Subject: Folding camera drone for next season

Hello,

We import toys and sell them to discount chains under each chain's own label. They want a pocket-sized folding quadcopter with a camera, for teenagers and first-time flyers. We expect 300,000 a year. The shelf price is fixed and the chains reopen our price every year, so we need the craft with its battery at USD 9.00 ex works, without handset or packaging.

Folded, it must fit a coat pocket: at most 150 x 110 x 65 mm over everything, blades included. Ready to fly it may weigh 130 g. It should stay up for 0.12 hours, about 7 minutes, on a 3.7 V lithium battery that a child can change without tools. It must also lift our set of four clip-on propeller guards, 10 g in all.

The camera sends its picture to a phone by Wi-Fi, and the user must be able to set it before take-off anywhere from level to straight down. Our existing 2.4 GHz handset must control the craft at 50 m. Charging is by the micro-USB lead that we already pack.

Use is indoors, or outdoors in calm, dry weather, at 5 to 35 °C. It will hit walls, curtains and fingers: a rotor that strikes something must give way. One press on the craft itself must stop all rotors, even if its software has hung. It has to pass EN 71-1, with its 850 mm drop, and EN 62115, and should still fly after that drop.

We assume you work as most toy makers do: your own assembly, pad printing, tool room and moulding, with outside firms for die casting, springs, circuit boards, packaging, turned parts, motors, stampings, cells, foam, wire and plating.

Please send a proposal before the spring fair.

Regards,
Purchasing, outdoor toys

The designer's answer:

## What the brief asks of the lift

I budget 100 g. Adding up the pieces gives nearer 115 g, so I size for 115 g, and 125 g with guards. Each rotor must hold about 29 g on average, or 31 g with guards, and still have something left for steering.

The hard limits are the pocket and the price. Large, slow rotors save battery, but they need long arms, and the arms must fold into 150 x 110 mm.

## Four long arms in one pocket

| Choice | Alternative | Why it loses |
|---|---|---|
| Front arms 25 mm above the rear ones, folding past each other | All arms on one level, end to end | 150 / 2 = 75 mm a side, less 12.5 for the pod's end and 6 for the knuckle, leaves 56 mm from hinge to rotor. Rotors shrink to about 80 mm, and ideal hover power rises to 111 / 80 = 1.4 times |
| Geared rotor | Rotor on the motor's shaft | Hover takes 2.9 mN·m. At 0.53 mN·m/A that is 5.5 A, and 5.5² x 0.53 Ω = 16 W of heat in each motor |
| Motor lying along the arm, with a crown wheel | Upright motor with spur gears | Motor 16, pinion 3 and walls 2 make 21 mm. The rear arm's top is only 19.5 mm above the floor |
| Camera tilted by hand | Small servo | The brief asks only for setting before take-off, and a servo adds price and mass |

The arms measure 76.5 mm from hinge to rotor axis and swing 116°. Rotor centres lie 175 mm apart in front, 169 behind and 143 lengthwise. The 111 mm rotors clear the cover by about 6 mm at the nearest point.

The rear arms fold first. Their hub tops, at 30.5 mm, pass at least 1.8 mm under the front arms. The craft stands on two front legs and two fins under the belly.

## Turning 111 mm rotors with a small motor

The motor is a coreless brushed 8 x 16 mm type, wound for 65,000 rpm. A 9-tooth pinion drives a 48-tooth crown wheel, ratio 5.33.

- **Torque:** the motor's own friction takes about 0.2 A of the 1.8 A limit. The rest gives 1.6 A x 0.53 x 5.33 x 0.85 = 3.8 mN·m, against 2.9 in hover and 4 at full throttle. So the limit must rise to about 1.9 A, still under the sockets' 2 A.
- **Voltage:** full throttle is 7,800 rpm, or 41,600 at the motor. That takes 2.3 V, plus 1.9 A x 0.53 Ω = 1.0 V, so 3.3 V. The cell runs down to 3.0 V, and the lift left by then has to be worked out.
- **Lift:** I estimate 39 g a rotor at full throttle, 156 g in all. That is 1.36 times 115 g, and 1.25 times with guards.
- **Heat:** hover takes about 1.4 A with the motor's own friction, which puts 1.4² x 0.53 = 1.0 W into each winding, so the arm has six slots above the motor and six below.

The 1.48 mm stainless shaft runs in two sintered bronze bushes in one tower of the arm. Thrust passes from the wheel's hub into the lower bush.

Each blade turns freely on a 2.8 mm post. Spin flings it straight, and a finger pushes it back. The same freedom lets the blades lie along the folded arms.

## Hinges that hold without springs

Each arm turns on a moulded 7 mm post. An acetal disc keyed to the post retains it, and two thin bridges of the disc press bumps into notches on the knuckle. The detent lets go at about 0.07 N·m, or 0.9 N at the pod. An arm weighs about 13 g, or 0.13 N, so it stays put when the craft is carried. One moulding replaces a steel spring, a washer and a ball.

In flight a pod sees 39 g, or 0.38 N. Crashes decide the neck, which is 10 x 6.6 mm with three webs.

## Battery, boards and leads

The cell is an 8 x 25 x 42 mm pouch of 700 mAh, 25C. It can give 17.5 A; the craft takes about 8 A at most with the raised motor limit. It sits in a closed case of 66.5 x 28 x 13 mm with charger, protection and a 10 A fuse. That alone doesn't show EN 62115: its heating on charge and when shorted is to be tested. A thumb latch frees the case, and it slides out rearward. An off-centre rib keeps it from going in upside down. It lies aft, to balance camera and nose.

Two gold-plated bronze leaves carry the current to the flight board. The top button resets the processor through a capacitor, so the motor gates fall whatever the firmware does.

Motor leads run inside the arms and past the hinge posts, with a loop for the 13 mm that folding takes up. A fence keeps the rear loops away from the battery. The handset radio has a quarter-wave wire aerial, and the Wi-Fi has its own.

## What 300,000 a year makes worthwhile

| Pieces | Material | Process and what it asks |
|---|---|---|
| Frame, lower shell, top cover, arm shells and covers, hub plates, camera housing, battery case | ABS | Injection moulding; walls mostly 0.9 to 1.2 mm, drafted |
| Nose bar, status lens | tinted PC | Injection moulding, outer face in the polished cavity |
| Blades | PP | Injection moulding, two hands |
| Crown wheels, hinge discs, lower hubs | acetal | Injection moulding |
| Pinions | PA6 | Injection moulding, wire-eroded core |
| Rotor shafts | stainless steel 304 | Headed, knurled, ground where they run in the bushes |
| Battery contacts | phosphor bronze | Stamped, bent, gold plated |
| Pads and tape | foam | Die cut |
| Boards | FR4 | Etched, placed, reflowed |

Two hands of arm shell serve all four arms, because diagonal arms are alike. Motors, bushes, cell, camera module, O-rings, connectors, switch, LEDs and 35 tapping screws in three sizes are bought.

## Putting it together and getting back in

1. Build each arm: bushes, motor with pinion, shaft with wheel, hub, cover, blades, hub plate.
2. Screw the flight board to the frame, push in and solder the contacts, and add the video board.
3. Hang the camera between its cheeks and latch its strip while the hull is open.
4. Fit the rear arms to the lower shell, and close it onto the frame.
5. Add the front arms, nose and plugs, then the top cover, then the battery.

With the battery out, four screws from below release the cover and give access to the motor plugs. One screw releases a pair of blades.

## Check against the brief

| Target | Verdict |
|---|---|
| Folded 150 x 110 x 65 mm | Met: about 135 x 95 x 56 mm, blades included |
| 130 g | To be weighed: 100 to 115 g on estimate, which leaves at least 15 g for the thicker arms and hull |
| 0.12 h | To be tested. Hover takes about 5 A from the cell, less than the motors' 4 x 1.4 A because they are pulsed, so 0.7 Ah / 5 A = 0.14 h with the cell emptied. Little margin, and less with guards or thicker arms |
| 10 g of guards | To be tested on a thrust stand |
| Tool-free battery change | Met: latch, about 4 N by estimate |
| Camera level to straight down | Met: 0 to 93° |
| 50 m control, Wi-Fi picture | To be tested |
| Micro-USB charging | Met: socket in the battery's side, used with the battery out of the craft |
| 5 to 35 °C, dry and calm | To be tested; nothing is sealed |
| Rotor gives way | Met: blades swing back over 117° |
| One press stops all rotors | Not shown yet: a press resets the processor and the gates' pull-downs cut all motors, but the reset pulse, with the software hung, and the button's travel are to be tested |
| EN 71-1, EN 62115, flying after the drop | Missed so far: a fall on one leg can whiten the neck, on my lowest estimate so can a landing, and a blocked motor can burn if the processor hangs. To be tested once these are mended |
| 300,000 a year | Not shown: the processes suit it, but cavities and cycle times for 1.2 million arm shells and 2.4 million blades are to be worked out |
| USD 9.00 | Not costed, which must be done before release. Brushed motors, hand tilt, moulded hinges and shared arm shells serve it |

The weak spots, all still open:

- **Arms and hull:** my estimates of first yield under a push at a pod run from 2 to 20 N. A landing puts about 2.8 N on a front leg. An arm that yields at 2 N fails there, so the necks and the hull around the hinges must be thickened until the lowest estimate clears a landing and samples still fly after the drop. The drop's load is still to be worked out, and the added grams cost lift.
- **Hub grip:** it depends on how far the shaft's knurl rises. A hub that lets go throws its rotor at someone, and ABS could crack on a bore more than 0.02 mm under the shaft. So the lower hub is acetal, bored 0.04 mm under. Hubs must still be pulled off samples, and the same test, repeated on aged hubs because acetal creeps, sets the final bore.
- **Balance:** the centre of mass lies about 6 mm off the rotors' middle. That puts 6 / 72 = 8% more on one pair, about 31 g a rotor, or 34 g with guards. The battery or the hinges must move to even it out.
- **Current sensing:** the 20 mΩ shunts have no amplifier, so the limit, once raised to 1.9 A, needs proving. A blocked motor draws 3.7 / 0.53 = 7 A, which the 10 A fuse lets pass, and can burn. Each motor needs a cut-out that works without the processor, proved on blocked rotors. Its trip current and delay are still to be worked out: it must let a motor start, yet open before 7² x 0.53 = 26 W burns the winding.
- **Tooling:** the shells have some steep shut-offs and sharp inside corners, which wear the tools and start cracks. They need more angle and radii before steel is cut.

The model that follows doesn't yet have the thicker arms and hull or the motor cut-outs. Please don't release it for production until both are in and tested, the hubs have passed their pull tests, and the other points above are closed.

design.py (build123d, millimetres) builds the pieces and their assembly, and ends with product, the parts list, where each made piece names the folder of its shop programs. Its other words: bodies: what moves as one, the first standing still; joins: how the copies of a body hold; joints: a tree, each at 0 in the pose drawn; stops: copies that meet at the end of a range; couples: gears, screws, belts and cables; followers: pushed along until they touch; cables: drawn only; order: each copy with the way it comes from, and how far; show: about six seconds of the product at work; bends: pressed aside as the other moves; limbs: a latch, tab or flap that bends as part of its piece; yearly: how many are made in a year; spec: the ratings, loads, sizes and flows of such a product; drives: what moves each axis; tools: tool points with their payload; balances: it walks, flies, swims or balances. Part 1 of 3:

FILE: design.py
import functools
import math

from build123d import *


# ---------------------------------------------------------------- sizes
# Outlines are lists of corners (x, y, corner radius), anticlockwise; those of the body give its +x half.
WALL = 0.9
RIB = 1.0
DRAFT = 1.0
PLAY = 0.1
PRESS, LIGHT_PRESS = 0.04, 0.02  # on a knurl
GLUE_GAP = 0.05
LEAD_IN = 0.3

# Tapping screws: thread, length, pilot, clearance hole, boss and the well that takes head and driver
SMALL_D, SMALL_L, SMALL_PILOT, SMALL_CLEAR, SMALL_BOSS, SMALL_WELL = 1.4, 4, 1.1, 1.6, 3.2, 3.2
LARGE_D, LARGE_L, LARGE_PILOT, LARGE_CLEAR, LARGE_BOSS, LARGE_WELL = 1.7, 5, 1.35, 1.9, 3.8, 3.7
HINGE_SCREW_L = 8

# Axes
FRONT_HINGE, FRONT_SWEEP, FRONT_TOP = (21, -26.5), -26, 44.5
REAR_HINGE, REAR_SWEEP, REAR_TOP = (21, 35.5), 30, 19.5
ARM_L, ARM_CRANK = 76.5, 5.5  # from the rotor axis to the hinge, along the arm and across it
FOLD = 116
CAMERA_Y, CAMERA_Z, CAMERA_TILT = -51, 20, 93

# Hull: middle frame above the seam, lower shell below it
BELLY, SEAM, FRONT_SEAM, DECK, SEAM_STEP_Y = 8.5, 18.3, 21.5, 30.5, -35.5
HULL_X, HULL_FRONT, BELLY_FRONT, TAIL, HULL_DRAFT = 19.5, -43.6, -41.8, 51.3, 3
HULL = [(HULL_X, HULL_FRONT, 3), (HULL_X, 20.3, 0.6), (28.4, 29.3, 2.5), (28, 42, 2.5), (16.5, TAIL, 2.5)]
SPONSON_SLOPE, SPONSON_FACET, FACET_Y = 22, [(26.9, 26.9), (28.4, 24.5)], (33, 39.5)
PANEL_END, PANEL_T = 16.5, 0.3  # the frame's side stands proud from the waist to here
WAIST_Y, SHOULDER_Z, RIM_Z, NOSE_Y = -7.4, 35.2, 43.3, -56.4
SHOULDER = [(26.4, NOSE_Y), (27.7, -41), (28.3, -20.5), (20.2, -9.5), (20.2, WAIST_Y + 2)]
SHOULDER_RISE = (-42, 2.3)  # where its underside starts to climb toward the nose, and by how much
CHIN_Z, CHIN_TOP = 31.5, 40.3
CHIN_FOOT = [(10.6, -62.3), (15.9, -57), (18.6, -42), (18.6, -39)]
CHIN_RIM = [(11.5, -66.3), (16.4, -59.5), (19.2, -42), (19.2, -38.5)]
CHEEK_X, CHEEK_T, CHEEK_R, CHEEK_MOUTH, CHEEK_BACK = 11.5, 2.7, 5.4, 4.2, -44.2
CAMERA_STOP_Y = -55.5
STRIP_W, STRIP_END_W, STRIP_NOTCH = 6.6, 13.5, 1.8  # ways for the camera's strip and its wide end
COVER_SCREWS = [(22, -47.5, 41), (10, 42, 37)]  # x, y and the height at which the bosses meet; the front pair lies beside the camera
HULL_SCREWS = [(13.9, -36.3, FRONT_SEAM)]  # the rear hinges' screws close the other end
BULKHEAD_Y, BULKHEAD_T, BULKHEAD_FOOT, CORBEL_H, FOOT_CORE = -29.2, 1.2, 25, 4, (17.2, -26.3)  # carry the front hinges
DECK_WINDOWS = [(-36.3, 20, 10), (-22.5, 19, 11), (7.5, 23, 27), (36, 13, 25)]  # y, width and length; the second passes the video lead's plug
# A fence keeps the rear motors' leads out of the battery's way; they are laid into a slot through it and the deck.
FENCE_T, FENCE_FRONT, FENCE_START, DISC_ROOM, LEAD_SLOT_X, LEAD_SLOT_Y, LEAD_SLOT_W = 0.9, 24, 38.6, (20.4, 42), 16.2, 28, 2.4
HOLD_DOWN_X, HOLD_DOWN_Y = 12.5, (-3, 18)
SEAM_TABS, TAB_L, TAB_H = (-24, 6), 4, 1.5
GUIDE_END, GUIDE_H, BAY_STOP_H, BAY_LEAD_IN, LATCH_WINDOW, LATCH_BRIDGE = 31, 2, 3.5, 0.5, 4.5, 2
FIN_X, FIN_T, FIN = 10, 1.3, [(22, BELLY + 0.5), (27, 0, 1), (33, 0, 1), (37, BELLY + 0.5)]
BELLY_VENT, BELLY_VENT_Y, BELLY_VENTS, VENT_PITCH = (1.8, 30), 5, 4, 3
VIDEO_VENT, VIDEO_VENT_Y, VIDEO_VENTS = (1.8, 20), -25, 3
HOOK_W, HOOK_WINDOW, HOOK_PLAY, BARB, BARB_H = 3, 1.5, 0.12, 0.5, 1.5

# Top cover; the roof's rows are y, crown height, crease x, crease height and the slope of the facet outside it
COVER = [(0, -73.4, 40), (15.6, -70.6, 3), (26.5, -56.2, 3), (27.8, -41), (28.6, -17, 1.5), (19.3, WAIST_Y, 0.5), (16.4, 39.5, 2), (14.1, 48, 2)]
COVER_DRAFT, COVER_WALL, COVER_BEVEL, NOSE_BEVEL = 1.5, 1, 0.4, 0.6
ROOF = [(-76, 49.2, 16, 48.2, 0.22), (-60, 50.7, 16.5, 49.5, 0.25), (-42, 51, 16.4, 49.8, 0.27), (-22, 50.4, 15.8, 48.9, 0.29),
        (-4, 49.5, 15.3, 48, 0.5), (16, 48.1, 14.6, 46.5, 1), (35, 45.8, 13.9, 44.3, 1.15), (53, 42.8, 13.3, 41.6, 1.2)]
BUTTON_Y, BUTTON_D, SLIT, TONGUE_W, TONGUE_ROOT = -7, 7.8, 0.7, 3.8, 0
BUTTON_RING, BUTTON_BAR, BUTTON_RELIEF = 4.8, (0.5, 2.8), 0.15  # raised for the fingertip
SWITCH_Y, STEM_D, STEM_GAP = -8.5, 2.2, 0.3
LENS_Y, LENS_L, LENS_W, LENS_FLANGE, LENS_T = 14, 23, 4.8, 1.2, 2.1

# Nose bar
BAR_TOP, BAR_BOTTOM, BAR_WALL = 48.5, 36.5, 1.7
BAR_UPPER = [(0, -73.2, 40), (15.3, -70.5, 2), (26.2, NOSE_Y), (26.2, -50)]
BAR_LOWER = [(0, -68.2, 40), (15.6, -66.6, 2), (24.9, NOSE_Y), (24.9, -50)]
BAR_FRONT = [(16.6, CHIN_TOP), (19.6, 37), (29, 38), (29, 45.2), (16, 47.5), (0, 48.2)]
GRILLE_COLUMNS, GRILLE_PITCH, GRILLE_ROWS, GRILLE_CELL, GRILLE_DEPTH = 8, 3.9, (42, 43.45, 44.9, 46.35), (3.2, 0.85), 0.45
GRILLE_CORNER = [(15.7, 16.6), (15.7, 17.5), (15.7, 18.3), (15.7, 18.7)]
BROW, BROW_DEPTH = [(16.85, 41), (17.35, 41), (21.2, 47.3), (20.7, 47.3)], 0.3  # the groove between grille and eye
EYE_X, EYE_Z, EYE_D, EYE_DEPTH = 20.9, 41.9, 3.3, 0.6
EYE = [(19.9, 38.2, 0.5), (23.7, 38.7, 0.5), (24.3, 44.8, 0.5), (21, 45.5, 0.5), (18.2, 40.9, 0.5)]
BAR_RIM, BAR_RIB_X, LED_D, LED_FLANGE, LED_BARREL = 1.1, 8, 3, 3.8, 3.66
BAR_NOTCH, BAR_NOTCH_Y = (3, 45.8, 14, 50), -66  # lightens the top wall under the cover

# Arm, drawn about the rotor axis with its top at z = 0; +y is the side that folds against the body
ARM_H, NECK_TOP, NECK_BOTTOM, NECK_HALF, ARM_WALL, ARM_COVER_T = 12.2, -1.4, -8, 5, 0.95, 1
HEEL, STOP_IN, STOP_T, STOP_H = 1.5, 8, 2, 3.2  # the arm's end ahead of the hinge, and the block that it opens against
ARM = [(-6, -5.7), (-6, 5.6), (-52.5, 6.4), (-56.5, NECK_HALF), (HEEL - ARM_L, NECK_HALF), (HEEL - ARM_L, -NECK_HALF), (-58, -NECK_HALF), (-56, -5.9)]
NECK_X, NECK_WALL, NECK_ROOF, LEAD_WAY, LEAD_GATE = -51, 1.7, 1.2, (-3.3, -0.5), 1.8  # the neck has three webs; the leads lie between two of them
ROOT_BLEND, HEEL_BLEND = 5, 2  # where the neck's side and its end run into the knuckle
NECK_CORE, GATE_TOP = [(-69.5, 1.9, 0.5), (-52, 1.2, 0.9), (-52, 3.3, 0.9), (-69.5, 3, 0.5)], -3.6  # the webs thicken toward the knuckle
STEP_SKEW, TOP_STEP, UNDER_STEP = 0.42, (-55.5, -58), (-50.5, -55)
POD_D, POD_TOP, CROWN_D, CROWN_TOP = 19.6, 0.3, 16.4, 1
BAND_X, BAND_D, BAND_TOP, BAND_WINDOW = 3.3, 18.4, -6.3, (5, 2.6)
PILLAR_X, PILLAR = -8, (1.8, 14.6)
LUG_X, LUG_Y, LUG_TOP, LUG_D, LUG_FOOT = -10.8, 6.9, -4.6, 4.4, 0.8
ARM_VENTS, VENT_W, VENT_Y = [(-13.3, 2.6), (-18.7, 3.8), (-24.8, 3.8)], 1.3, 2.9  # x and length
ARM_BLEND = 0.5
ARM_SCREW_X, ARM_SCREW_Z = -44, -7
LOCATOR_X, LOCATOR_Y, LOCATOR, LOCATOR_H = -35, 4.2, (4, 1.2), 1.2
TOE_W, TOE_T, TOE_L, OUTLET_Y = 4, 1.3, 0.8, 3.8  # the cover's toe in the band's window, and its slots for the motor's air
LEG_X, LEG, LEG_TAPER, LEG_LEAN = 4, (8.9, 12.1, 4), 3.5, 1.8
STUB_D, STUB_H, PEG_D, PEG_H, PEG_X, PEG_Y = 4, 2, 2.4, 1.7, -3.7, 7.6
KNUCKLE_D, KNUCKLE_PLAY, COLLAR_D, POST_D, POST_PLAY, POST_CORE, CLEVIS_D = 12, 0.15, 11.2, 7, 0.15, 2.6, 5
# Detent: each of the disc's two bridges presses a bump on the knuckle. The notches are deeper than the bumps and lie to one side of them,
# so that one flank holds the arm on its stop; it lets go at about 0.07 N m, or 0.9 N at the pod.
DISC, DISC_LEAF, DISC_T, DISC_HUB, DISC_SLOT = (11.5, 16.4, 4.8), 0.9, 1.3, 4.4, (1.3, 12)
BUMP_R, BUMP_LAND, BUMP_DROP, DETENT_PRELOAD = (4.2, 5.7), 0.25, 0.25, 0.2
NOTCH, NOTCH_FLANK, NOTCH_SHIFT = 0.5, 40, 0.2
KEY_W, KEY_L, KEY_H, KEY_TAPER = 1.6, 6.4, 1.2, 4  # the screw draws the key tight into the post's slot

# Drive: motor along the arm, pinion and crown wheel of module 0.3
MOTOR_D, MOTOR_L, MOTOR_SHAFT, MOTOR_REACH, MOTOR_NOSE = 8, 16, 1, 5, 3  # size 816; its shaft's knurl is not drawn
MOTOR_X, MOTOR_Z, SADDLES, SADDLE_T = -10, -5.5, (-10.7, -21.9), 1.3
MOTOR_PAD, MOTOR_PAD_X = (14, 6, 2.5), -17.5  # foam, squeezed by a third
MODULE, PINION_TEETH, WHEEL_TEETH, PRESSURE_ANGLE, BACKLASH, MESH_GAP = 0.3, 9, 48, 20, 0.06, 0.02
PINION_L, PINION_X, PINION_SHIFT = 3, -8.1, 0.35  # the shift is in modules; the contact ratio is 1.4, and 1.1 with all the end play
WHEEL_IN, WHEEL_OUT, WHEEL_TOOTH, WHEEL_WEB, WHEEL_HUB, WHEEL_FOOT = 6.9, 7.9, 0.68, 0.9, 3.6, -10
WHEEL_HOLES, WHEEL_HOLE_D, WHEEL_HOLE_R = 6, 3, 4.2
BUSH_BORE, BUSH_D, BUSH_L, TOWER_FOOT = 1.52, 4, 2, -6.3
CRUSH_RIBS, CRUSH_RIB_D, CRUSH = 6, 0.6, 0.07  # each bush crushes these ribs by so much across, and the rotor traps it on its shoulder
END_PLAY = 0.1  # set with a shim as the hub is pressed on, the arm still open and the shaft's head on an anvil
SHAFT_D, SHAFT_END_D, SHAFT_HEAD, SHAFT_HEAD_T, SHAFT_TOP = 1.48, 1.3, 2.4, 0.5, 4.8
SEAT_D, SEAT_TOP = 1.52, -6.8  # the crown wheel's knurled seat

# Rotor; a blade's rows are span, leading and trailing edge, their heights, and thickness
HUB_L, HUB_W, HUB_TOP, HUB_PLATE_T, HUB_DECK, HUB_DECK_T = 21.4, 7.4, 11, 2.1, 6.5, 1.5
HUB_STEM, HUB_POST, PIVOT_R, PIVOT_D, SPIGOT_D, SPIGOT_H, HUB_SEAT = 5.6, 4.2, 7, 2.8, 1.6, 0.7, 1.1
HUB_POCKETS, HUB_POCKET_W, HUB_POCKET_PITCH, HUB_POCKET_DEPTH, HUB_RIM = [(3.9, 3), (7.5, 2.8)], 2, 2.9, 0.4, 1.2
ROOT_W, ROOT_T, ROOT_L, ROOT_PLAY = 7, 2.2, 8, 0.2
BLADE = [(2.5, 2.6, -2.6, 0, 0, 1.3), (6, 4.8, -4.4, 0.2, -0.7, 1.3), (9.5, 5.8, -7, 0.5, -2.9, 1.15), (13, 6, -9.2, 0.5, -4.2, 1.05), (30.5, 4.6, -7.3, -0.9, -4.4, 0.9), (51.5, 2.8, -4.9, -3.8, -5.1, 0.8)]
BLADE_L, WIDEST = 48.5, 3  # the row at which the shank runs into the blade proper
BLADE_LAG, BLADE_LEAD = 117.5, 121.5  # how far a blade swings until it meets the hub
FRONT_STOW, REAR_STOW = (86, -102), (88, -100)  # the blades' swing when they lie back along a left arm
BLADE_EDGE, BLADE_CAMBER, BLADE_TIP_R = 0.75, 0.04, 1.5

# Camera, drawn about its tilt axis, looking along +z with +y up
CAMERA_W, CAMERA_H, CAMERA_R, CAMERA_FACE, BEZEL_T, CAMERA_WALL = 19.6, 14.8, 2.8, 10.3, 1.2, 1.1
WINDOW, WINDOW_DEPTH, LENS_D = (13.4, 8.6), 0.8, 6.2
BEZEL_SLOTS, BEZEL_SLOT, BEZEL_SLOT_PITCH, BEZEL_SLOT_Y, BEZEL_SLOT_DEPTH = 13, (0.6, 1.3), 1.15, -5.8, 0.25
# Two pegs on a diagonal locate the bezel, one in a round hole and one in a slot that points at it; the slim pair stands clear, in glue.
BEZEL_PEG, BEZEL_SLIM_PEG, BEZEL_PEG_L, BEZEL_PEG_X, BEZEL_PEG_Y = 1.2, 1, 1.6, 4, 5.5
PEG_HOLE, PEG_SLOT_L, PEG_LEAD_IN = BEZEL_PEG + GLUE_GAP, 1.5, 0.2
TRUNNION_D, KNOB_D, KNOB_X = 4.5, 7.6, (15, 17.6)
TRUNNION_PLAY, RING_CORD = 0.15, 1  # the O-ring under each knob is squeezed by a fifth
AXLE_D, AXLE_X, SQUARE, SQUARE_L = 4.8, (7.8, 11.4), 2.2, 2.6
CAMERA_SCREW_X, SENSOR_W, SENSOR_Z, STRIP_SLOT = 6, 8, 4, 3.2

# Battery module
PACK_W, PACK_FRONT, PACK_BACK, PACK_H, PACK_WALL, PACK_PLAY, PACK_LEAD_IN = 28, -12, 54.5, 13, 0.9, 0.2, 0.9
PACK_KEY_X, PACK_KEY_W, PACK_KEY_H = 6.4, 1.1, 1.6  # upside down, this rib butts on the bay's sill
CELL_W, CELL_L, CELL_T, CELL_Y, TAPE, TAPE_R = 25, 42, 8, 20.5, (16, 30, 1), 2  # size 802540, a bare high-rate cell; 2 of room to swell, and 1 over the latch's root
THERMISTOR, THERMISTOR_Y = (3.6, 4.5, 0.5), 2.8  # lies on the cell, ahead of the tape
PACK_HOOKS = [(9.2, -4.5, -1), (9.2, 50, 1)]  # x, y and the way that the barb points
PACK_VENT, PACK_VENT_Y, PACK_VENT_PITCH, PACK_VENTS = (1.1, 4), -5, 2.2, 3  # over the charger; the case is closed over the cell
PAD_X, PAD_WINDOW, USB_MOUTH, LAMP_HOLE = 3, (11, 7.4), (3.2, 8.2), 1.5  # USB Micro-B socket, 7.5 x 2.5
LATCH_W, LATCH_ROOT, LATCH_CATCH, LATCH_BARB, LATCH_SWING, LATCH_T, LATCH_RIB = 10, 36.5, 47.5, 1.05, 7, 1.7, (5, 2.1)  # about 4 N on its tab free the pack
GRIP_RIBS, GRIP_PITCH, GRIP_H, BACKER_X, BACKER_H, OVERTRAVEL = 2, 1.4, 0.4, 1, 1.2, 0.4
CONTACT_T, CONTACT_W, CONTACT_TAB, CONTACT_R, CONTACT_ANGLE, CONTACT_SLANT, CONTACT_TAIL, CONTACT_PRELOAD = 0.3, 4, 1.2, 1.2, 45, 1.7, 1.6, 0.3
CONTACT_LEAN, CONTACT_FREE = 5, 4.5  # its heel is bent so many degrees further than drawn: the leaf gives 1.1 in all and presses with 2 N
CONTACT_HEEL, CONTACT_WALL, CONTACT_WINDOW, CONTACT_PLAY = 26.4, 1.2, 1.3, 0.02  # the frame holds each leaf between a wall under the deck and a rib on it; the board takes no load

# Boards
FLIGHT, FLIGHT_Y, FLIGHT_Z, FLIGHT_T = (30, 48), 2, 33.2, 0.8
FLIGHT_SCREWS = [(s * 12.3, FLIGHT_Y + t * 21.3) for s in (1, -1) for t in (1, -1)]
MOTOR_SOCKETS = [(11.3, -14.6), (-11.3, -14.6), (11.3, 17.8), (-11.3, 17.8)]
MOTOR_PITCH, MOTOR_SOCKET, MOTOR_SOCKET_Y, MOTOR_PLUG_H, MOTOR_PIN_HOLE = 2, (5.9, 4.5, 6), -0.55, 8, 0.75  # JST PH, 2 A
LAMP_SOCKET, VIDEO_SOCKET, BAROMETER, AERIAL = (5.1, -19.2), (-4.5, -19.2), (-10.5, -3.5), (5.5, 24)
PIN_PITCH, SOCKET_W, SOCKET_H, PLUG_H, PIN_HOLE = 1.25, 3.2, 4.2, 5.5, 0.5  # Molex PicoBlade, 1 A, for lamps and video
FOAM, FOAM_R, FOAM_T, FOAM_WINDOW = 6, 1, 2, (3, 2.6, 0.5)
SWITCH_W, SWITCH_H, SWITCH_BODY, SWITCH_BUTTON, SWITCH_TRAVEL = 6, 7, 3.5, 3.5, 0.25
VIDEO = [(11, -14), (11, -5), (16.5, -5), (16.5, 12)]
VIDEO_Y, VIDEO_Z, VIDEO_T, VIDEO_SCREW = -28, 24, 0.8, (13.7, -2)
VIDEO_PLUG, VIDEO_AERIAL, VIDEO_MODULE_H = (12.6, 9), (-6.1, -1.3), 2.4  # U.FL socket on the Wi-Fi module
CONTACT_HOLE, LED_HOLE = 1.5, 0.9
LAMP, LAMP_T, LAMP_RISE, LAMP_SCREW_Z, LED_PITCH = (47.6, 5.4), 0.8, 1.2, 43.4, 2.54
LAMP_LEADS = [(4, 2.2), (7, 2.2)]
CHARGER, CHARGER_T, CELL_LEADS = (25.4, 10.4), 0.8, [(5.7, -2.9), (-10.4, 2.6)]
THERMISTOR_LEADS, CHARGE_LAMP = [(0.3, 3.3), (-1.3, 3.3)], (3.8, 3.9)

ROTOR_POSE = [(53, 6, 62), (-22, 101, 72), (52, 101, 65), (-15, 44, 54)]

# Sizes that follow from these
FLOOR = BELLY + WALL
ARM_SEAM = ARM_COVER_T - ARM_H
KNUCKLE = (-ARM_L, ARM_CRANK)
RATIO = WHEEL_TEETH / PINION_TEETH
WHEEL_ROOT = MOTOR_Z - MODULE * (PINION_TEETH / 2 + PINION_SHIFT + 1.25) - MESH_GAP
BAND_END, BAND_SILL = BAND_X + BAND_D / 2, (BAND_TOP + ARM_SEAM - BAND_WINDOW[1]) / 2
BLADE_Z = HUB_DECK + PLAY + ROOT_T / 2
PACK_Z = FLOOR + PLAY / 2
PACK_SEAM, PACK_TOP = PACK_Z + PACK_H / 2, PACK_Z + PACK_H
PACK_CATCH = PACK_Z + BARB_H + 0.5
PAD_Y = PACK_FRONT + PACK_WALL + 2 * PLAY
CELL_TOP = PACK_TOP - PACK_WALL - TAPE[2]
FENCE_X = PACK_W / 2 + PACK_PLAY + PLAY
FLIGHT_TOP = FLIGHT_Z + FLIGHT_T
SLANT, LEAN, CONTACT_LEG = math.radians(CONTACT_ANGLE), math.radians(CONTACT_LEAN), FLIGHT_Z - CONTACT_HEEL + PLAY
CONTACT_SHANK = (FLIGHT_Z - PACK_SEAM - CONTACT_LEG - (2 * CONTACT_R + CONTACT_T) * math.sin(SLANT) - CONTACT_SLANT * math.cos(SLANT)) / math.cos(LEAN)
CONTACT_REACH = (2 * CONTACT_R + CONTACT_T) * (1 - math.cos(SLANT)) + CONTACT_SHANK * math.sin(LEAN) + CONTACT_SLANT * math.sin(SLANT) + CONTACT_T / 2
CONTACT_Y = PAD_Y + CONTACT_PRELOAD - CONTACT_REACH
ACROSS = Plane(origin=(0, 0, 0), x_dir=(0, 1, 0), z_dir=(1, 0, 0))  # sketches in y and z, heights along x
AHEAD = Plane.XZ  # sketches in x and z, heights toward the nose


# ---------------------------------------------------------------- features that the mouldings share
def tan(degrees):
    return math.tan(math.radians(degrees))


def polar(r, degrees):
    return r * math.cos(math.radians(degrees)), r * math.sin(math.radians(degrees))


def whole(half):
    """An outline, or a list of places, with its mirror image about x = 0."""
    return list(half) + [(-p[0], *p[1:]) for p in reversed(half) if p[0]]


def rectangle(x0, y0, x1, y1, r=0):
    (x0, x1), (y0, y1) = sorted((x0, x1)), sorted((y0, y1))
    return [(x0, y0, r), (x1, y0, r), (x1, y1, r), (x0, y1, r)]


def centred(x, y, width, length, r=0):
    return rectangle(x - width / 2, y - length / 2, x + width / 2, y + length / 2, r)


def plan(corners, z=0, inset=0, on=Plane.XY):
    """The sketch of an outline with rounded corners, at height z on a plane and moved in by inset."""
    points = [Vector(c[0], c[1], z) for c in corners]
    sense = math.copysign(1, sum(a.cross(b).Z for a, b in zip(points, points[1:] + points[:1])))
    bends = []
    for k, (point, corner) in enumerate(zip(points, corners)):
        into, out = (point - points[k - 1]).normalized(), (points[(k + 1) % len(points)] - point).normalized()
        turn = math.atan2(into.cross(out).Z, into.dot(out))
        inward = Vector(0, 0, sense).cross(into + out).normalized()
        point += inward * (inset / math.cos(turn / 2))
        if len(corner) > 2 and corner[2]:
            r = max(corner[2] - inset * math.copysign(1, turn * sense), 0.1)
            run = r * math.tan(abs(turn) / 2)
            bends.append([point - into * run, point + (out - into).normalized() * r * (1 / math.cos(turn / 2) - 1), point + out * run])
        else:
            bends.append([point])
    edges = []
    for bend, following in zip(bends, bends[1:] + bends[:1]):
        if len(bend) == 3:
            edges.append(Edge.make_three_point_arc(*bend))
        if (following[0] - bend[-1]).length > 1e-5:
            edges.append(Edge.make_line(bend[-1], following[0]))
    return on.from_local_coords(Face(Wire(edges)))


def prism(corners, z0, z1, draft=DRAFT, inset=0, on=Plane.XY, mode=Mode.ADD):
    """An outline drawn from z0 to z1, narrowing on the way by its draft."""
    if not draft:
        return extrude(plan(corners, z0, inset, on), z1 - z0, dir=on.z_dir, mode=mode)
    return loft([plan(corners, z0, inset, on), plan(corners, z1, inset + abs(z1 - z0) * tan(draft), on)], ruled=True, mode=mode)


def rib(corners, root, tip, on=Plane.XY, mode=Mode.ADD):
    """A rib whose outline is given at its tip; it grows toward its root."""
    return prism(corners, tip, root, -0.6, on=on, mode=mode)


def turned(profile, at=(0, 0), on=Plane.XY, mode=Mode.ADD):
    """A profile of (radius, height) revolved about an upright axis."""
    seat = on.shift_origin(on.from_local_coords((at[0], at[1], 0)))
    section = Face(Wire.make_polygon([seat.from_local_coords((r, 0, z)) for r, z in profile]))
    return revolve(section, Axis(seat.origin, seat.z_dir), mode=mode)


def post(at, d, z0, z1, draft=DRAFT, on=Plane.XY, mode=Mode.ADD):
    """A round post or hole of diameter d at z0, narrowing toward z1."""
    return turned([(0, z0), (d / 2, z0), (d / 2 - abs(z1 - z0) * tan(draft), z1), (0, z1)], at, on, mode)


def boss(at, d, root, tip, on=Plane.XY, mode=Mode.ADD):
    return post(at, d, tip, root, -DRAFT, on, mode)


def bore(at, d, mouth, end, lead=LEAD_IN, on=Plane.XY):
    """A straight cored hole with a lead-in at its mouth."""
    way = math.copysign(lead, end - mouth)
    return turned([(0, mouth), (d / 2 + lead / 2, mouth), (d / 2, mouth + way), (d / 2, end), (0, end)], at, on, Mode.SUBTRACT)


def well(at, d, clear, mouth, face, on=Plane.XY):
    """The well for a screw's head, ending one wall short of the face that it clamps, and the hole through that wall."""
    way = math.copysign(1, face - mouth)
    seat = face - way * WALL
    return turned([(0, mouth), (d / 2 + abs(seat - mouth) * tan(DRAFT), mouth), (d / 2, seat), (clear / 2, seat), (clear / 2, face + way * PLAY), (0, face + way * PLAY)], at, on, Mode.SUBTRACT)


def hook_window(x, y, way, face, catch, mode=Mode.SUBTRACT):
    """The room under a hook's barb, out through the wall that it stands on, which the mould's steel takes up."""
    return rib(rectangle(x - HOOK_W / 2 - 0.3, y, x + HOOK_W / 2 + 0.3, y + way * HOOK_WINDOW), face, catch, mode=mode)


def hook(x, y, way, face, catch):
    """A snap hook on the wall whose outside lies at face; its barb points along way from y and catches at the height catch."""
    up = math.copysign(1, catch - face)
    back, root, tip = y - way * RIB, face + up * WALL / 2, catch + up * BARB_H
    section = [(back - way * abs(tip - root) * tan(1.2), root), (y, root), (y, catch), (y + way * BARB, catch), (y + way * BARB, catch + up * 0.4), (y - way * 0.1, tip), (back, tip)]
    with BuildPart() as arm:
        prism(section, x - HOOK_W, x + HOOK_W, 0, on=ACROSS)
        rib(centred(x, y, HOOK_W, 4 * RIB), root, tip, mode=Mode.INTERSECT)
    add(arm.part)
    hook_window(x, y, way, face, catch)


def arm_place(side, front):
    """Where an arm lies, open, and its hand: 1 folds anticlockwise."""
    (x, y), sweep, top = (FRONT_HINGE, FRONT_SWEEP, FRONT_TOP) if front else (REAR_HINGE, REAR_SWEEP, REAR_TOP)
    hand = side if front else -side
    return Pos(side * x, y, top) * Rot(0, 0, sweep if side > 0 else 180 - sweep) * Pos(ARM_L, -hand * ARM_CRANK), hand


def hinge_frame(front):
    """The +x hinge's own plane: x along the open arm, heights as in the body."""
    (x, y), sweep = (FRONT_HINGE, FRONT_SWEEP) if front else (REAR_HINGE, REAR_SWEEP)
    return Plane(origin=(x, y, 0), x_dir=(*polar(1, sweep), 0), z_dir=(0, 0, 1))


def hinge_levels(front):
    """The floor of an arm's pocket, the collar that the arm lies on, and the end of the post."""
    top = FRONT_TOP if front else REAR_TOP
    return top + NECK_BOTTOM - 2 * PLAY, top + NECK_BOTTOM, top + NECK_TOP + KNUCKLE_PLAY


def arm_pocket(front, top, mode=Mode.SUBTRACT):
    """The room that an arm's neck sweeps; its straight sides are the stops."""
    hand, outer, inner, far = (1 if front else -1), ARM_CRANK + NECK_HALF, ARM_CRANK - NECK_HALF, 24
    folded = [Vector(t, -inner).rotate(Axis.Z, FOLD) for t in (far, KNUCKLE_D / 2)]
    corners = [(HEEL, -KNUCKLE_D / 2), (HEEL, -outer), (far, -outer), (far, far), *((p.X, p.Y) for p in folded)]
    return prism([(x, hand * y) for x, y in corners], hinge_levels(front)[0], top, -DRAFT, on=hinge_frame(front), mode=mode)


def stop_block(front, root):
    """The block that takes the heel of an open arm, and the ribs that tie the post to it and to the wall; the pocket is cut from it."""
    hand, outer, floor = (1 if front else -1), ARM_CRANK + NECK_HALF, hinge_levels(front)[0]
    rib(rectangle(HEEL - STOP_T, -hand * STOP_IN, 3 * POST_D, -hand * (outer + 1.2)), root, floor + STOP_H, hinge_frame(front))
    rib(rectangle(HEEL - STOP_T, 0, HEEL, -hand * outer), root, floor, hinge_frame(front))
    x, y = FRONT_HINGE if front else REAR_HINGE
    rib(centred(x + COLLAR_D / 2, y, COLLAR_D / 2, COLLAR_D - 3), root, floor)


def hinge_post(front, root):
    """The post that an arm turns on, with its thrust collar and the slot that keys the disc."""
    on, (_, collar, end) = hinge_frame(front), hinge_levels(front)
    tip = POST_D / 2 - (end - collar) * tan(0.6)
    turned([(0, root), (COLLAR_D / 2 + (collar - root) * tan(DRAFT), root), (COLLAR_D / 2, collar), (POST_D / 2, collar), (tip, end - LEAD_IN), (tip - LEAD_IN / 2, end), (0, end)], on=on)
    prism(centred(0, 0, POST_D + 1, KEY_W), end, end - KEY_H - PLAY, KEY_TAPER, on=on.rotated((0, 0, FOLD if front else -FOLD)), mode=Mode.SUBTRACT)


# ---------------------------------------------------------------- top cover
@functools.cache
def roof(depth=0):
    """All that lies under the roof's skin, or depth below it: a crowned middle panel between two facets."""
    sections = []
    for y, top, x, z, slope in ROOF:
        crown, facet = math.atan(2 * (top - z) / x), math.atan(slope)
        dx, dz = polar(depth / math.cos((facet - crown) / 2), 90 - math.degrees(crown + facet) / 2)
        x, z, far, low = x - dx, z - dz, 31, 12
        edge = z - slope * (far - x)
        rim = [(x, y, z), (far, y, edge), (far, y, low), (-far, y, low), (-far, y, edge), (-x, y, z)]
        sections.append(Wire([Edge.make_three_point_arc(rim[-1], (0, y, top - depth), rim[0]), *(Edge.make_line(a, b) for a, b in zip(rim, rim[1:]))]))
    return Solid.make_loft(sections)


def cover_skin(depth=0, foot=DECK):
    with BuildPart() as skin:
        prism(whole(COVER), foot, 54, COVER_DRAFT, depth - (RIM_Z - foot) * tan(COVER_DRAFT))
        add(roof(depth), mode=Mode.INTERSECT)
    return skin.part


def bar_room(inset=0, back=NOSE_Y, mode=Mode.ADD):
    """The nose bar's outline from ahead, drawn toward the nose."""
    return prism(whole(BAR_FRONT), -back, 76, 0.7, inset - (back - NOSE_Y) * tan(0.7), AHEAD, mode)


def under_rim(side, mode=Mode.SUBTRACT):
    return prism([(-90, DECK - 1), (WAIST_Y + 0.5, DECK - 1), (WAIST_Y + 0.1, RIM_Z), (-90, RIM_Z)], side * 16, side * 45, 0, on=ACROSS, mode=mode)


def make_top_cover():
    with BuildPart() as cover:
        add(cover_skin())
        for front, back, bevel in ((COVER[0][1], COVER[1][1] + 0.5, NOSE_BEVEL), (NOSE_Y, TAIL, COVER_BEVEL)):
            eaves = cover.faces().filter_by(lambda face: abs(face.normal_at().Z) < 0.1).edges().filter_by(lambda edge: edge.bounding_box().min.Z > DECK + 1 and edge.length > 3)
            chamfer(eaves.filter_by_position(Axis.Y, front, back), bevel)
        with BuildPart(mode=Mode.SUBTRACT):
            add(cover_skin(COVER_WALL, DECK - 1))
            boss((0, SWITCH_Y), STEM_D, 52, FLIGHT_TOP + SWITCH_H + STEM_GAP, mode=Mode.SUBTRACT)
        # The skirt runs behind the waist only; ahead of it the rim lies on the frame and the nose bar.
        for side in (1, -1):
            under_rim(side)
        prism(rectangle(-32, -80, 32, NOSE_Y), DECK - 1, RIM_Z, 0, mode=Mode.SUBTRACT)
        bar_room(-0.02, mode=Mode.SUBTRACT)
        with BuildPart():
            for x, y, z in whole(COVER_SCREWS):
                boss((x, y), LARGE_BOSS, 52, z)
                bore((x, y), LARGE_PILOT, z, z + LARGE_L - 0.3)
                post((x, y), LARGE_PILOT, z + LARGE_L - 0.3, 52, mode=Mode.SUBTRACT)  # cored up to the roof, against sink
            add(roof(COVER_WALL / 2), mode=Mode.INTERSECT)
        # Power button: a disc on a tongue, freed by one slit.
        with BuildSketch(Plane.XY.offset(47)):
            for grow, mode in ((2 * SLIT, Mode.ADD), (0, Mode.SUBTRACT)):
                with Locations((0, BUTTON_Y)):
                    Circle((BUTTON_D + grow) / 2, mode=mode)
                    Rectangle(TONGUE_W + grow, TONGUE_ROOT - BUTTON_Y, align=(Align.CENTER, Align.MIN), mode=mode)
        extrude(amount=5, mode=Mode.SUBTRACT)
        with BuildPart():
            with BuildSketch(Plane.XY.offset(47)), Locations((0, BUTTON_Y)):
                Circle(BUTTON_RING / 2)
                Circle(BUTTON_RING / 2 - BUTTON_BAR[0], mode=Mode.SUBTRACT)
                Rectangle(*BUTTON_BAR)
            extrude(amount=5)
            add(roof(-BUTTON_RELIEF), mode=Mode.INTERSECT)
            add(roof(COVER_WALL / 2), mode=Mode.SUBTRACT)
        prism(centred(0, LENS_Y, LENS_W + PLAY, LENS_L + PLAY, LENS_W / 2 - PLAY), 44, 52, 0, mode=Mode.SUBTRACT)
    return cover.part


def make_status_lens():
    with BuildPart() as lens:
        prism(centred(0, LENS_Y, LENS_W + 2 * LENS_FLANGE, LENS_L + 2 * LENS_FLANGE, LENS_W / 2), 42, 52, 0)
        add(roof(COVER_WALL + 0.02), mode=Mode.INTERSECT)
        with BuildPart():
            prism(centred(0, LENS_Y, LENS_W, LENS_L, LENS_W / 2 - PLAY), 43, 52, 0)
            add(roof(), mode=Mode.INTERSECT)
        add(roof(LENS_T), mode=Mode.SUBTRACT)
    return lens.part


# ---------------------------------------------------------------- nose bar
def bar_face(depth=0, mode=Mode.ADD):
    """All that lies behind the leaning face of the nose bar, or depth under it."""
    return loft([plan(whole(corners), z, depth) for corners, z in ((BAR_LOWER, BAR_BOTTOM), (BAR_UPPER, BAR_TOP))], ruled=True, mode=mode)


def bar_inside(wall):
    with BuildPart() as room:
        bar_face(wall)
        bar_room(wall * BAR_RIM / BAR_WALL, NOSE_Y + 1, Mode.INTERSECT)
    return room.part


def bar_notch(side, mode=Mode.SUBTRACT):
    x0, z0, x1, z1 = BAR_NOTCH
    return prism(rectangle(side * x0, z0, side * x1, z1), -NOSE_Y, -BAR_NOTCH_Y, on=AHEAD, mode=mode)


def make_nose_bar():
    with BuildPart() as bar:
        bar_face()
        bar_room(0.02, mode=Mode.INTERSECT)
        with BuildPart(mode=Mode.SUBTRACT):
            with BuildSketch(AHEAD.offset(-NOSE_Y)):
                for z, (x0, x1) in zip(GRILLE_ROWS, GRILLE_CORNER):
                    with Locations((0, z)), GridLocations(GRILLE_PITCH, 0, GRILLE_COLUMNS, 1):
                        Rectangle(*GRILLE_CELL)
                    with Locations((0, z - 0.1)), GridLocations(x0 + x1, 0, 2, 1):
                        Rectangle(x1 - x0, GRILLE_CELL[1])
            extrude(amount=20)
            bar_face(GRILLE_DEPTH, Mode.SUBTRACT)
        for side in (1, -1):
            with BuildPart(mode=Mode.SUBTRACT):
                prism([(side * x, z, r) for x, z, r in EYE], -NOSE_Y, 72, -DRAFT, on=AHEAD)
                bar_face(EYE_DEPTH, Mode.SUBTRACT)
            with BuildPart(mode=Mode.SUBTRACT):
                prism([(side * x, z) for x, z in BROW], -NOSE_Y, 72, 0, on=AHEAD)
                bar_face(BROW_DEPTH, Mode.SUBTRACT)
        with BuildPart(mode=Mode.SUBTRACT):
            add(bar_inside(BAR_WALL))
            boss((0, LAMP_SCREW_Z), SMALL_BOSS, 72, -NOSE_Y, AHEAD, Mode.SUBTRACT)
            rib(rectangle(-0.8, CHIN_TOP, 0.8, LAMP_SCREW_Z), 72, -NOSE_Y, AHEAD, Mode.SUBTRACT)
        bore((0, LAMP_SCREW_Z), SMALL_PILOT + PLAY, -NOSE_Y, -NOSE_Y + 2 * SMALL_L, on=AHEAD)
        for side in (1, -1):
            bar_notch(side)
            post((side * EYE_X, EYE_Z), EYE_D, -NOSE_Y + 1, 70, -DRAFT, AHEAD, Mode.SUBTRACT)
            post((side * EYE_X, EYE_Z), LED_FLANGE + 2 * PLAY, -NOSE_Y, -NOSE_Y + 1 + PLAY, 0, AHEAD, Mode.SUBTRACT)
            # A rib drops behind the chin's front wall and keeps the bar from coming forward.
            prism(centred(side * BAR_RIB_X, CHIN_TOP - 0.3, 1.3, 1.8), -NOSE_Y, -CHIN_RIM[0][1] - WALL - 0.8, 0.6, on=AHEAD)
    return bar.part


# ---------------------------------------------------------------- middle frame
def hull_plan(z, inset=0):
    return plan(whole(HULL), z, inset + (DECK - z) * tan(DRAFT))


def sponson_slopes(drop=0, mode=Mode.SUBTRACT):
    """What lies above the sloping tops of the sponsons, which start along the cover's skirt."""
    (x0, y0, _), (x1, y1, _) = COVER[5:7]
    slopes = []
    for side in (1, -1):
        out, along = Vector(side * (y1 - y0), x0 - x1).normalized(), Vector(side * (x1 - x0), y1 - y0).normalized()
        section = [(-3, 3 * tan(SPONSON_SLOPE)), (20, -20 * tan(SPONSON_SLOPE)), (20, 10), (-3, 10)]
        start = Vector(side * (x0 + 0.5), y0, DECK - drop) + along
        slopes.append(extrude(Face(Wire.make_polygon([start + out * u + Vector(0, 0, v) for u, v in section])), 70, dir=along, mode=mode))
        (high, top), (low, foot) = SPONSON_FACET
        facet = [(high - drop, top), (low - drop, foot), (low + 2, foot), (low + 2, top + 2), (high - drop, top + 2)]
        slopes.append(prism([(side * x, z) for x, z in facet], drop - FACET_Y[0], -drop - FACET_Y[1], 0, on=AHEAD, mode=mode))
    return slopes


def shoulder_rise(lift=0):
    y, rise = SHOULDER_RISE
    z = SHOULDER_Z + lift
    return prism([(y, z), (2 * NOSE_Y - y, z + 2 * rise), (2 * NOSE_Y - y, z - 5), (y, z - 5)], -32, 32, 0, on=ACROSS, mode=Mode.SUBTRACT)


def frame_upper_room(wall=WALL):
    """The tray above the deck: trunk, chin and shoulders."""
    with BuildPart() as room:
        shoulders = [(SHOULDER[0][0] - 0.2, NOSE_Y - 3), *SHOULDER[1:-1], (SHOULDER[-1][0], WAIST_Y + 3)]
        prism(whole(shoulders), RIM_Z + 1, SHOULDER_Z + wall, HULL_DRAFT, wall - tan(HULL_DRAFT))
        shoulder_rise(wall)
        prism(rectangle(-32, -70, 32, NOSE_Y), RIM_Z + 2, SHOULDER_Z, -HULL_DRAFT, 2 * tan(HULL_DRAFT), mode=Mode.SUBTRACT)
        prism(rectangle(wall - HULL_X, HULL_FRONT + wall, HULL_X - wall, WAIST_Y + 2, 3 - wall), DECK - WALL + wall, RIM_Z, -DRAFT)
        loft([plan(whole(CHIN_FOOT), CHIN_Z + wall, wall - 0.05), plan(whole(CHIN_RIM), CHIN_TOP + 0.5, wall)], ruled=True)
    return room.part


def frame_lower_room(wall=WALL):
    with BuildPart() as room:
        loft([hull_plan(SEAM - 1, wall), hull_plan(DECK - wall, wall + (DECK - SEAM) * tan(DRAFT + 0.6))], ruled=True)
        sponson_slopes(wall * 1.1)
    return room.part


def seam_step(gap=0):
    """Ahead of the step the seam lies higher: this is the lower shell's side of it."""
    return [(-50, 0), (60, 0), (60, SEAM), (SEAM_STEP_Y + 0.6 + gap, SEAM), (SEAM_STEP_Y + gap, FRONT_SEAM), (-50, FRONT_SEAM)]


def over_deck(mode=Mode.SUBTRACT):
    """Behind the waist the frame ends at its deck."""
    return prism([(WAIST_Y + 0.4, DECK), (70, DECK), (70, RIM_Z + 1), (WAIST_Y, RIM_Z + 1)], -45, 45, 0, on=ACROSS, mode=mode)


def cheek_wedge(foot, top, back, mode=Mode.ADD):
    """The slice that a camera cheek lies in; above the cheek it is the mould's steel, which comes down through the chin."""
    corners = rectangle(CHEEK_X, CAMERA_Y - CHEEK_R - 0.6, CHEEK_X + CHEEK_T, back)
    return prism(corners, foot, top, -0.6, (CAMERA_Z - foot) * tan(0.6), mode=mode)


def contact_window(mode=Mode.SUBTRACT):
    """The way for a contact through the deck, with a lead-in under the rib."""
    front, back = CONTACT_Y - CONTACT_T / 2, CONTACT_Y + CONTACT_T / 2 + CONTACT_PLAY
    section = [(front, CONTACT_HEEL), (front + CONTACT_WINDOW, CONTACT_HEEL), (front + CONTACT_WINDOW, DECK), (back + LEAD_IN, DECK), (back, DECK + 2 * LEAD_IN), (front, DECK + 2 * LEAD_IN)]
    return prism(section, PAD_X - CONTACT_W / 2 - PLAY, PAD_X + CONTACT_W / 2 + PLAY, 0, on=ACROSS, mode=mode)


def mouth_lead_in(level, up, mode=Mode.SUBTRACT):
    """The chamfer on the bay's lintel or sill."""
    face = TAIL - (DECK - level) * tan(DRAFT) - max(SEAM - level, 0) * (tan(HULL_DRAFT) - tan(DRAFT))
    section = [(face - BAY_LEAD_IN - PLAY, level - up * PLAY), (face + PLAY, level + up * (BAY_LEAD_IN + PLAY)), (face + PLAY, level - up * PLAY)]
    return prism(section, -PACK_W / 2 - PACK_PLAY, PACK_W / 2 + PACK_PLAY, 0, on=ACROSS, mode=mode)

def make_middle_frame():
    with BuildPart() as frame:
        loft([hull_plan(SEAM - 1), hull_plan(SHOULDER_Z + 0.5)], ruled=True)
        with BuildPart():
            prism(whole(SHOULDER), RIM_Z, SHOULDER_Z, HULL_DRAFT)
            shoulder_rise()
        prism(rectangle(-HULL_X - PANEL_T, WAIST_Y + 0.5, HULL_X + PANEL_T, PANEL_END), DECK, SEAM - 1)
        over_deck()
        sponson_slopes()
        loft([plan(whole(CHIN_FOOT), CHIN_Z), plan(whole(CHIN_RIM), CHIN_TOP)], ruled=True)
        add(frame_upper_room(), mode=Mode.SUBTRACT)
        add(frame_lower_room(), mode=Mode.SUBTRACT)
        prism(seam_step(PLAY), -32, 32, 0, on=ACROSS, mode=Mode.SUBTRACT)
        # The +x half gets its features, and is then mirrored.
        floor, _, end = hinge_levels(True)
        with BuildPart():
            stop_block(True, DECK - PLAY)
            boss(FRONT_HINGE, COLLAR_D + PLAY, DECK - PLAY, SHOULDER_Z + WALL)
            rib(centred(0, BULKHEAD_Y, 2 * HULL_X, BULKHEAD_T), DECK - PLAY, floor)
            rib(centred(0, SWITCH_Y, 2 * HULL_X, RIB), DECK - PLAY, FLIGHT_Z)  # backs the flight board under its switch
            add(frame_upper_room(WALL / 2), mode=Mode.INTERSECT)
        rib(centred(0, BULKHEAD_Y, 2 * HULL_X - 1.5 * WALL, BULKHEAD_T), DECK - PLAY, BULKHEAD_FOOT)
        arm_pocket(True, RIM_Z + 1)
        hinge_post(True, SHOULDER_Z + PLAY)
        post(FRONT_HINGE, COLLAR_D - 2, SHOULDER_Z + PLAY, SHOULDER_Z - CORBEL_H, 28)
        post(FRONT_HINGE, POST_CORE, SHOULDER_Z - CORBEL_H - PLAY, end - LARGE_L, mode=Mode.SUBTRACT)
        post(FOOT_CORE, 2 * RIB, DECK - WALL - PLAY, SHOULDER_Z, mode=Mode.SUBTRACT)  # cores the post's foot against sink
        post(FRONT_HINGE, LARGE_PILOT, end, end - LARGE_L, 0, mode=Mode.SUBTRACT)
        # A boss stands on each rear hinge's disc, so that its post is held at both ends.
        disc_top = hinge_levels(False)[2] + DISC_T
        with BuildPart():
            boss(REAR_HINGE, CLEVIS_D, DECK, disc_top)
            rib(rectangle(0, -RIB / 2, 2 * POST_D, RIB / 2), DECK, disc_top + 1.2, hinge_frame(False))
            add(frame_lower_room(WALL / 2), mode=Mode.INTERSECT)
        bore(REAR_HINGE, LARGE_PILOT, disc_top, disc_top + LARGE_L)
        post(REAR_HINGE, LARGE_PILOT, disc_top + LARGE_L, disc_top + LARGE_L + 2, mode=Mode.SUBTRACT)
        # Camera cheek: a C that opens downward, under a window for the mould's steel.
        with BuildPart():
            with BuildSketch(ACROSS.offset(CHEEK_X - 1)):
                with Locations((CAMERA_Y, CAMERA_Z)):
                    Circle(CHEEK_R)
                    Polygon((0, CHEEK_R), (0, 0), (CHEEK_R - 1, -1), (HULL_FRONT - CAMERA_Y, FRONT_SEAM - CAMERA_Z), (HULL_FRONT - CAMERA_Y + 0.7, FRONT_SEAM - CAMERA_Z), (HULL_FRONT - CAMERA_Y + 0.5, CHIN_Z + PLAY - CAMERA_Z), (CHEEK_R, CHIN_Z + PLAY - CAMERA_Z), (CHEEK_R, CHEEK_R), align=None)
                    Circle((TRUNNION_D + TRUNNION_PLAY) / 2, mode=Mode.SUBTRACT)
                    Polygon((-CHEEK_MOUTH / 2, 0), (-CHEEK_MOUTH / 2, -1.2), (-3, -CHEEK_R), (3, -CHEEK_R), (CHEEK_MOUTH / 2, -1.2), (CHEEK_MOUTH / 2, 0), align=None, mode=Mode.SUBTRACT)
            extrude(amount=CHEEK_T + 2)
            cheek_wedge(CAMERA_Z - CHEEK_R - 1, CHIN_Z + 1, HULL_FRONT + 3, Mode.INTERSECT)
        cheek_wedge(CAMERA_Z + CHEEK_R, CHIN_Z + 2 * WALL, CHEEK_BACK, Mode.SUBTRACT)
        for x, y, z in COVER_SCREWS:
            with BuildPart():
                boss((x, y), LARGE_WELL + 2 * WALL, DECK - PLAY, z)
                if y < HULL_FRONT:  # on the shoulder's rising floor
                    add(frame_upper_room(WALL / 2), mode=Mode.INTERSECT)
            well((x, y), LARGE_WELL, LARGE_CLEAR, SHOULDER_Z if y < HULL_FRONT else DECK - WALL - PLAY, z)
        for x, y, z in HULL_SCREWS:
            boss((x, y), LARGE_BOSS, DECK - WALL + 0.3, z)
            bore((x, y), LARGE_PILOT, z, z + LARGE_L)
            post((x, y), LARGE_PILOT, z + LARGE_L, DECK - WALL - 2 * PLAY, mode=Mode.SUBTRACT)  # cores the boss against sink
        for x, y in FLIGHT_SCREWS[:2]:
            boss((x, y), SMALL_BOSS, DECK - PLAY, FLIGHT_Z)
            bore((x, y), SMALL_PILOT, FLIGHT_Z, DECK - WALL - PLAY)
        video_screw = (VIDEO_SCREW[0], VIDEO_Y + VIDEO_SCREW[1])
        boss(video_screw, SMALL_BOSS, DECK - PLAY, VIDEO_Z)
        bore(video_screw, SMALL_PILOT, VIDEO_Z, VIDEO_Z + SMALL_L + 0.5)
        for y in HOLD_DOWN_Y:  # holds the battery down
            rib(centred(HOLD_DOWN_X, y, RIB, 3.5), DECK - PLAY, PACK_TOP + PACK_PLAY)
        with BuildPart():
            rib(rectangle(FENCE_X, FENCE_FRONT, FENCE_X + FENCE_T, TAIL), DECK - PLAY, SEAM)
            prism([(0, SEAM - 1), (DISC_ROOM[1] + 0.2, SEAM - 1), (DISC_ROOM[1], DISC_ROOM[0]), (0, DISC_ROOM[0])], 0, HULL_X, 0, on=ACROSS, mode=Mode.SUBTRACT)
            add(frame_lower_room(WALL / 2), mode=Mode.INTERSECT)
        prism(rectangle(0, LEAD_SLOT_Y - LEAD_SLOT_W / 2, LEAD_SLOT_X, LEAD_SLOT_Y + LEAD_SLOT_W / 2, 0.6), DECK + PLAY, SEAM, -DRAFT, mode=Mode.SUBTRACT)
        # Each contact is pushed up along the wall, through the deck and past the rib, into the flight board.
        front, back, reach = CONTACT_Y - CONTACT_T / 2, CONTACT_Y + CONTACT_T / 2 + CONTACT_PLAY, PAD_X + CONTACT_W / 2 + 1.5 * RIB
        rib(rectangle(-RIB, front - CONTACT_WALL, reach, front), DECK - PLAY, CONTACT_HEEL)
        prism(rectangle(-RIB, back, reach, back + CONTACT_WINDOW), DECK - PLAY, FLIGHT_Z - PLAY, 0)
        contact_window()
        split(bisect_by=Plane.YZ, keep=Keep.TOP)
        mirror(about=Plane.YZ)
        prism(centred(0, CAMERA_STOP_Y, 8, RIB), CAMERA_Z + CAMERA_H / 2 + (CAMERA_STOP_Y - CAMERA_Y) * tan(DRAFT) + 0.02, CHIN_Z + PLAY, -DRAFT)
        for y, width, length in DECK_WINDOWS:
            prism(centred(0, y, width, length, 2), DECK + PLAY, DECK - WALL - PLAY, 0, mode=Mode.SUBTRACT)
        # The bay's mouth, with its lead-in and the slot for the pack's key.
        lintel = PACK_TOP + PACK_PLAY
        prism(centred(0, TAIL, PACK_W + 2 * PACK_PLAY, 6), lintel, SEAM - 1, -DRAFT, mode=Mode.SUBTRACT)
        mouth_lead_in(lintel, 1)
        flare = [(x * (PACK_KEY_W / 2 + play) + PACK_KEY_X, y) for x, play, y in ((1, 0.4, TAIL - 3), (1, 0.4, TAIL - 0.7), (1, 1.4, TAIL + 0.3), (-1, 1.4, TAIL + 0.3), (-1, 0.4, TAIL - 0.7), (-1, 0.4, TAIL - 3))]
        prism(flare, lintel + PACK_KEY_H + PLAY, lintel - PLAY, 0, mode=Mode.SUBTRACT)
        prism(centred(0, HULL_FRONT, STRIP_END_W, 4), FRONT_SEAM + STRIP_NOTCH, FRONT_SEAM - 1, -DRAFT, mode=Mode.SUBTRACT)
    return frame.part


# ---------------------------------------------------------------- lower shell
def belly(wall=0, top=FRONT_SEAM):
    """The lower shell's tub, whose front leans back further than its sides."""
    foot, lean = [(HULL_X, BELLY_FRONT - 0.1 * wall, 3), *HULL[1:]], tan(HULL_DRAFT) - tan(DRAFT)
    low = plan(whole(foot), BELLY + wall, wall + (DECK - BELLY - wall) * tan(DRAFT) + (SEAM - BELLY - wall) * lean)
    return loft([low, hull_plan(top, wall + (SEAM - top) * lean)], ruled=True, mode=Mode.PRIVATE)


def bay_mouth(mode=Mode.SUBTRACT):
    return prism(centred(0, TAIL, PACK_W + 2 * PACK_PLAY, 8), FLOOR, SEAM + 1, -DRAFT, mode=mode)


def make_lower_shell():
    end = hinge_levels(False)[2]
    with BuildPart() as shell:
        add(belly())
        fillet(shell.faces().sort_by(Axis.Z)[0].edges(), 0.9)
        add(belly(WALL, FRONT_SEAM + 0.1), mode=Mode.SUBTRACT)
        prism(seam_step(), -32, 32, 0, on=ACROSS, mode=Mode.INTERSECT)
        # The +x half gets its features, and is then mirrored.
        with BuildPart():
            stop_block(False, FLOOR - PLAY)
            rib(rectangle(FENCE_X, FENCE_START, FENCE_X + FENCE_T, TAIL), FLOOR - PLAY, SEAM - 3 * PLAY)
            add(belly(WALL / 2), mode=Mode.INTERSECT)
            prism(centred(0, TAIL, 2 * FENCE_X, TAIL), SEAM, BELLY, 0.6, mode=Mode.SUBTRACT)
        arm_pocket(False, SEAM + 1)
        hinge_post(False, FLOOR - PLAY)
        well(REAR_HINGE, LARGE_WELL, LARGE_CLEAR, BELLY - PLAY, end - KEY_H - PLAY)
        post(REAR_HINGE, LARGE_CLEAR, end, end - KEY_H - PLAY, 0, mode=Mode.SUBTRACT)
        for x, y, z in HULL_SCREWS:
            boss((x, y), LARGE_WELL + 2 * RIB - 0.1, FLOOR - PLAY, z)
            well((x, y), LARGE_WELL, LARGE_CLEAR, BELLY - PLAY, z)
        rib(rectangle(FENCE_X, PACK_FRONT - RIB, FENCE_X + RIB, GUIDE_END), FLOOR - PLAY, FLOOR + GUIDE_H)  # guides the battery
        rib(rectangle(PACK_W / 4, PACK_FRONT - OVERTRAVEL - RIB, HULL_X - 1.1, PACK_FRONT - OVERTRAVEL), FLOOR - PLAY, FLOOR + BAY_STOP_H)  # stops it, past the latch
        inner = HULL_X - (DECK - SEAM) * tan(DRAFT) - WALL
        for y in SEAM_TABS:  # locate the frame
            rib(rectangle(inner - RIB, y - TAB_L / 2, inner + PLAY, y + TAB_L / 2), FLOOR - PLAY, SEAM)
            prism(rectangle(inner - RIB, y - TAB_L / 2, inner - PLAY, y + TAB_L / 2), SEAM, SEAM + TAB_H, 0)
        with BuildPart():
            prism(FIN, FIN_X - 2, FIN_X + 2, 0, on=ACROSS)
            rib(rectangle(FIN_X - FIN_T / 2, 0, FIN_X + FIN_T / 2, TAIL), BELLY + 1, -0.5, mode=Mode.INTERSECT)
        post(COVER_SCREWS[1][:2], LARGE_WELL + 0.5, BELLY - PLAY, FLOOR + PLAY, 0, mode=Mode.SUBTRACT)  # lets the driver reach the cover's screw
        for count, y, size in ((BELLY_VENTS, BELLY_VENT_Y, BELLY_VENT), (VIDEO_VENTS, VIDEO_VENT_Y, VIDEO_VENT)):
            for k in range(count):
                prism(centred((k + 0.5) * VENT_PITCH, y, *size, 0.6), BELLY - PLAY, FLOOR + PLAY, 0, mode=Mode.SUBTRACT)
        split(bisect_by=Plane.YZ, keep=Keep.TOP)
        mirror(about=Plane.YZ)
        bay_mouth()
        mouth_lead_in(FLOOR, -1)
        # The latch's window and the notch for the thumb.
        prism(rectangle(-LATCH_W / 2 - 0.3, LATCH_CATCH - LATCH_WINDOW, LATCH_W / 2 + 0.3, LATCH_CATCH), BELLY - PLAY, FLOOR + PLAY, 0, mode=Mode.SUBTRACT)
        prism(rectangle(-LATCH_W / 2 - 0.4, LATCH_CATCH + LATCH_BRIDGE, LATCH_W / 2 + 0.4, TAIL + 2, 0.5), BELLY - PLAY, FLOOR + PLAY, 0, mode=Mode.SUBTRACT)
        with BuildPart():  # stops the camera, looking down
            prism(rectangle(-RIB / 2 - PLAY, CAMERA_Y + CAMERA_H / 2 + 0.3, RIB / 2 + PLAY, BELLY_FRONT + 2), FRONT_SEAM, BELLY + 1, 0.6)
            add(belly(WALL / 2), mode=Mode.SUBTRACT)
    return shell.part


# ---------------------------------------------------------------- arms
def mirrored(piece):
    """The other hand of a piece."""
    with BuildPart() as other:
        mirror(piece, about=Plane.XZ)
    return other.part


def under(level, step, rise, shift=0, mode=Mode.ADD):
    """All that lies under a level which changes by rise over the arm's skewed step."""
    section = [(30, -60), (30, level), (step[0] + shift, level), (step[1] + shift, level + rise), (-110, level + rise), (-110, -60)]
    side = Face(Wire.make_polygon([(x - 30 * STEP_SKEW, -30, z) for x, z in section]))
    return extrude(side, 60 * math.hypot(1, STEP_SKEW), dir=Vector(STEP_SKEW, 1, 0).normalized(), mode=mode)


def under_top(depth=0, mode=Mode.INTERSECT):
    return under(-depth, TOP_STEP, NECK_TOP, 0.3 * depth, mode)


def under_seam(height=ARM_COVER_T, mode=Mode.SUBTRACT):
    return under(height - ARM_H, UNDER_STEP, ARM_H + NECK_BOTTOM, 0.4 * height, mode)


def beam(wall=0):
    with BuildPart() as bar:
        prism(ARM, -ARM_H - 1, 1, 0, wall)
        draft(bar.faces().filter_by(Axis.Z, reverse=True), Plane.XY.offset(NECK_BOTTOM), DRAFT)
    add(bar.part)


def neck_start(y):
    """A point of the line at which the neck's webs begin."""
    return NECK_X + STEP_SKEW * y, y
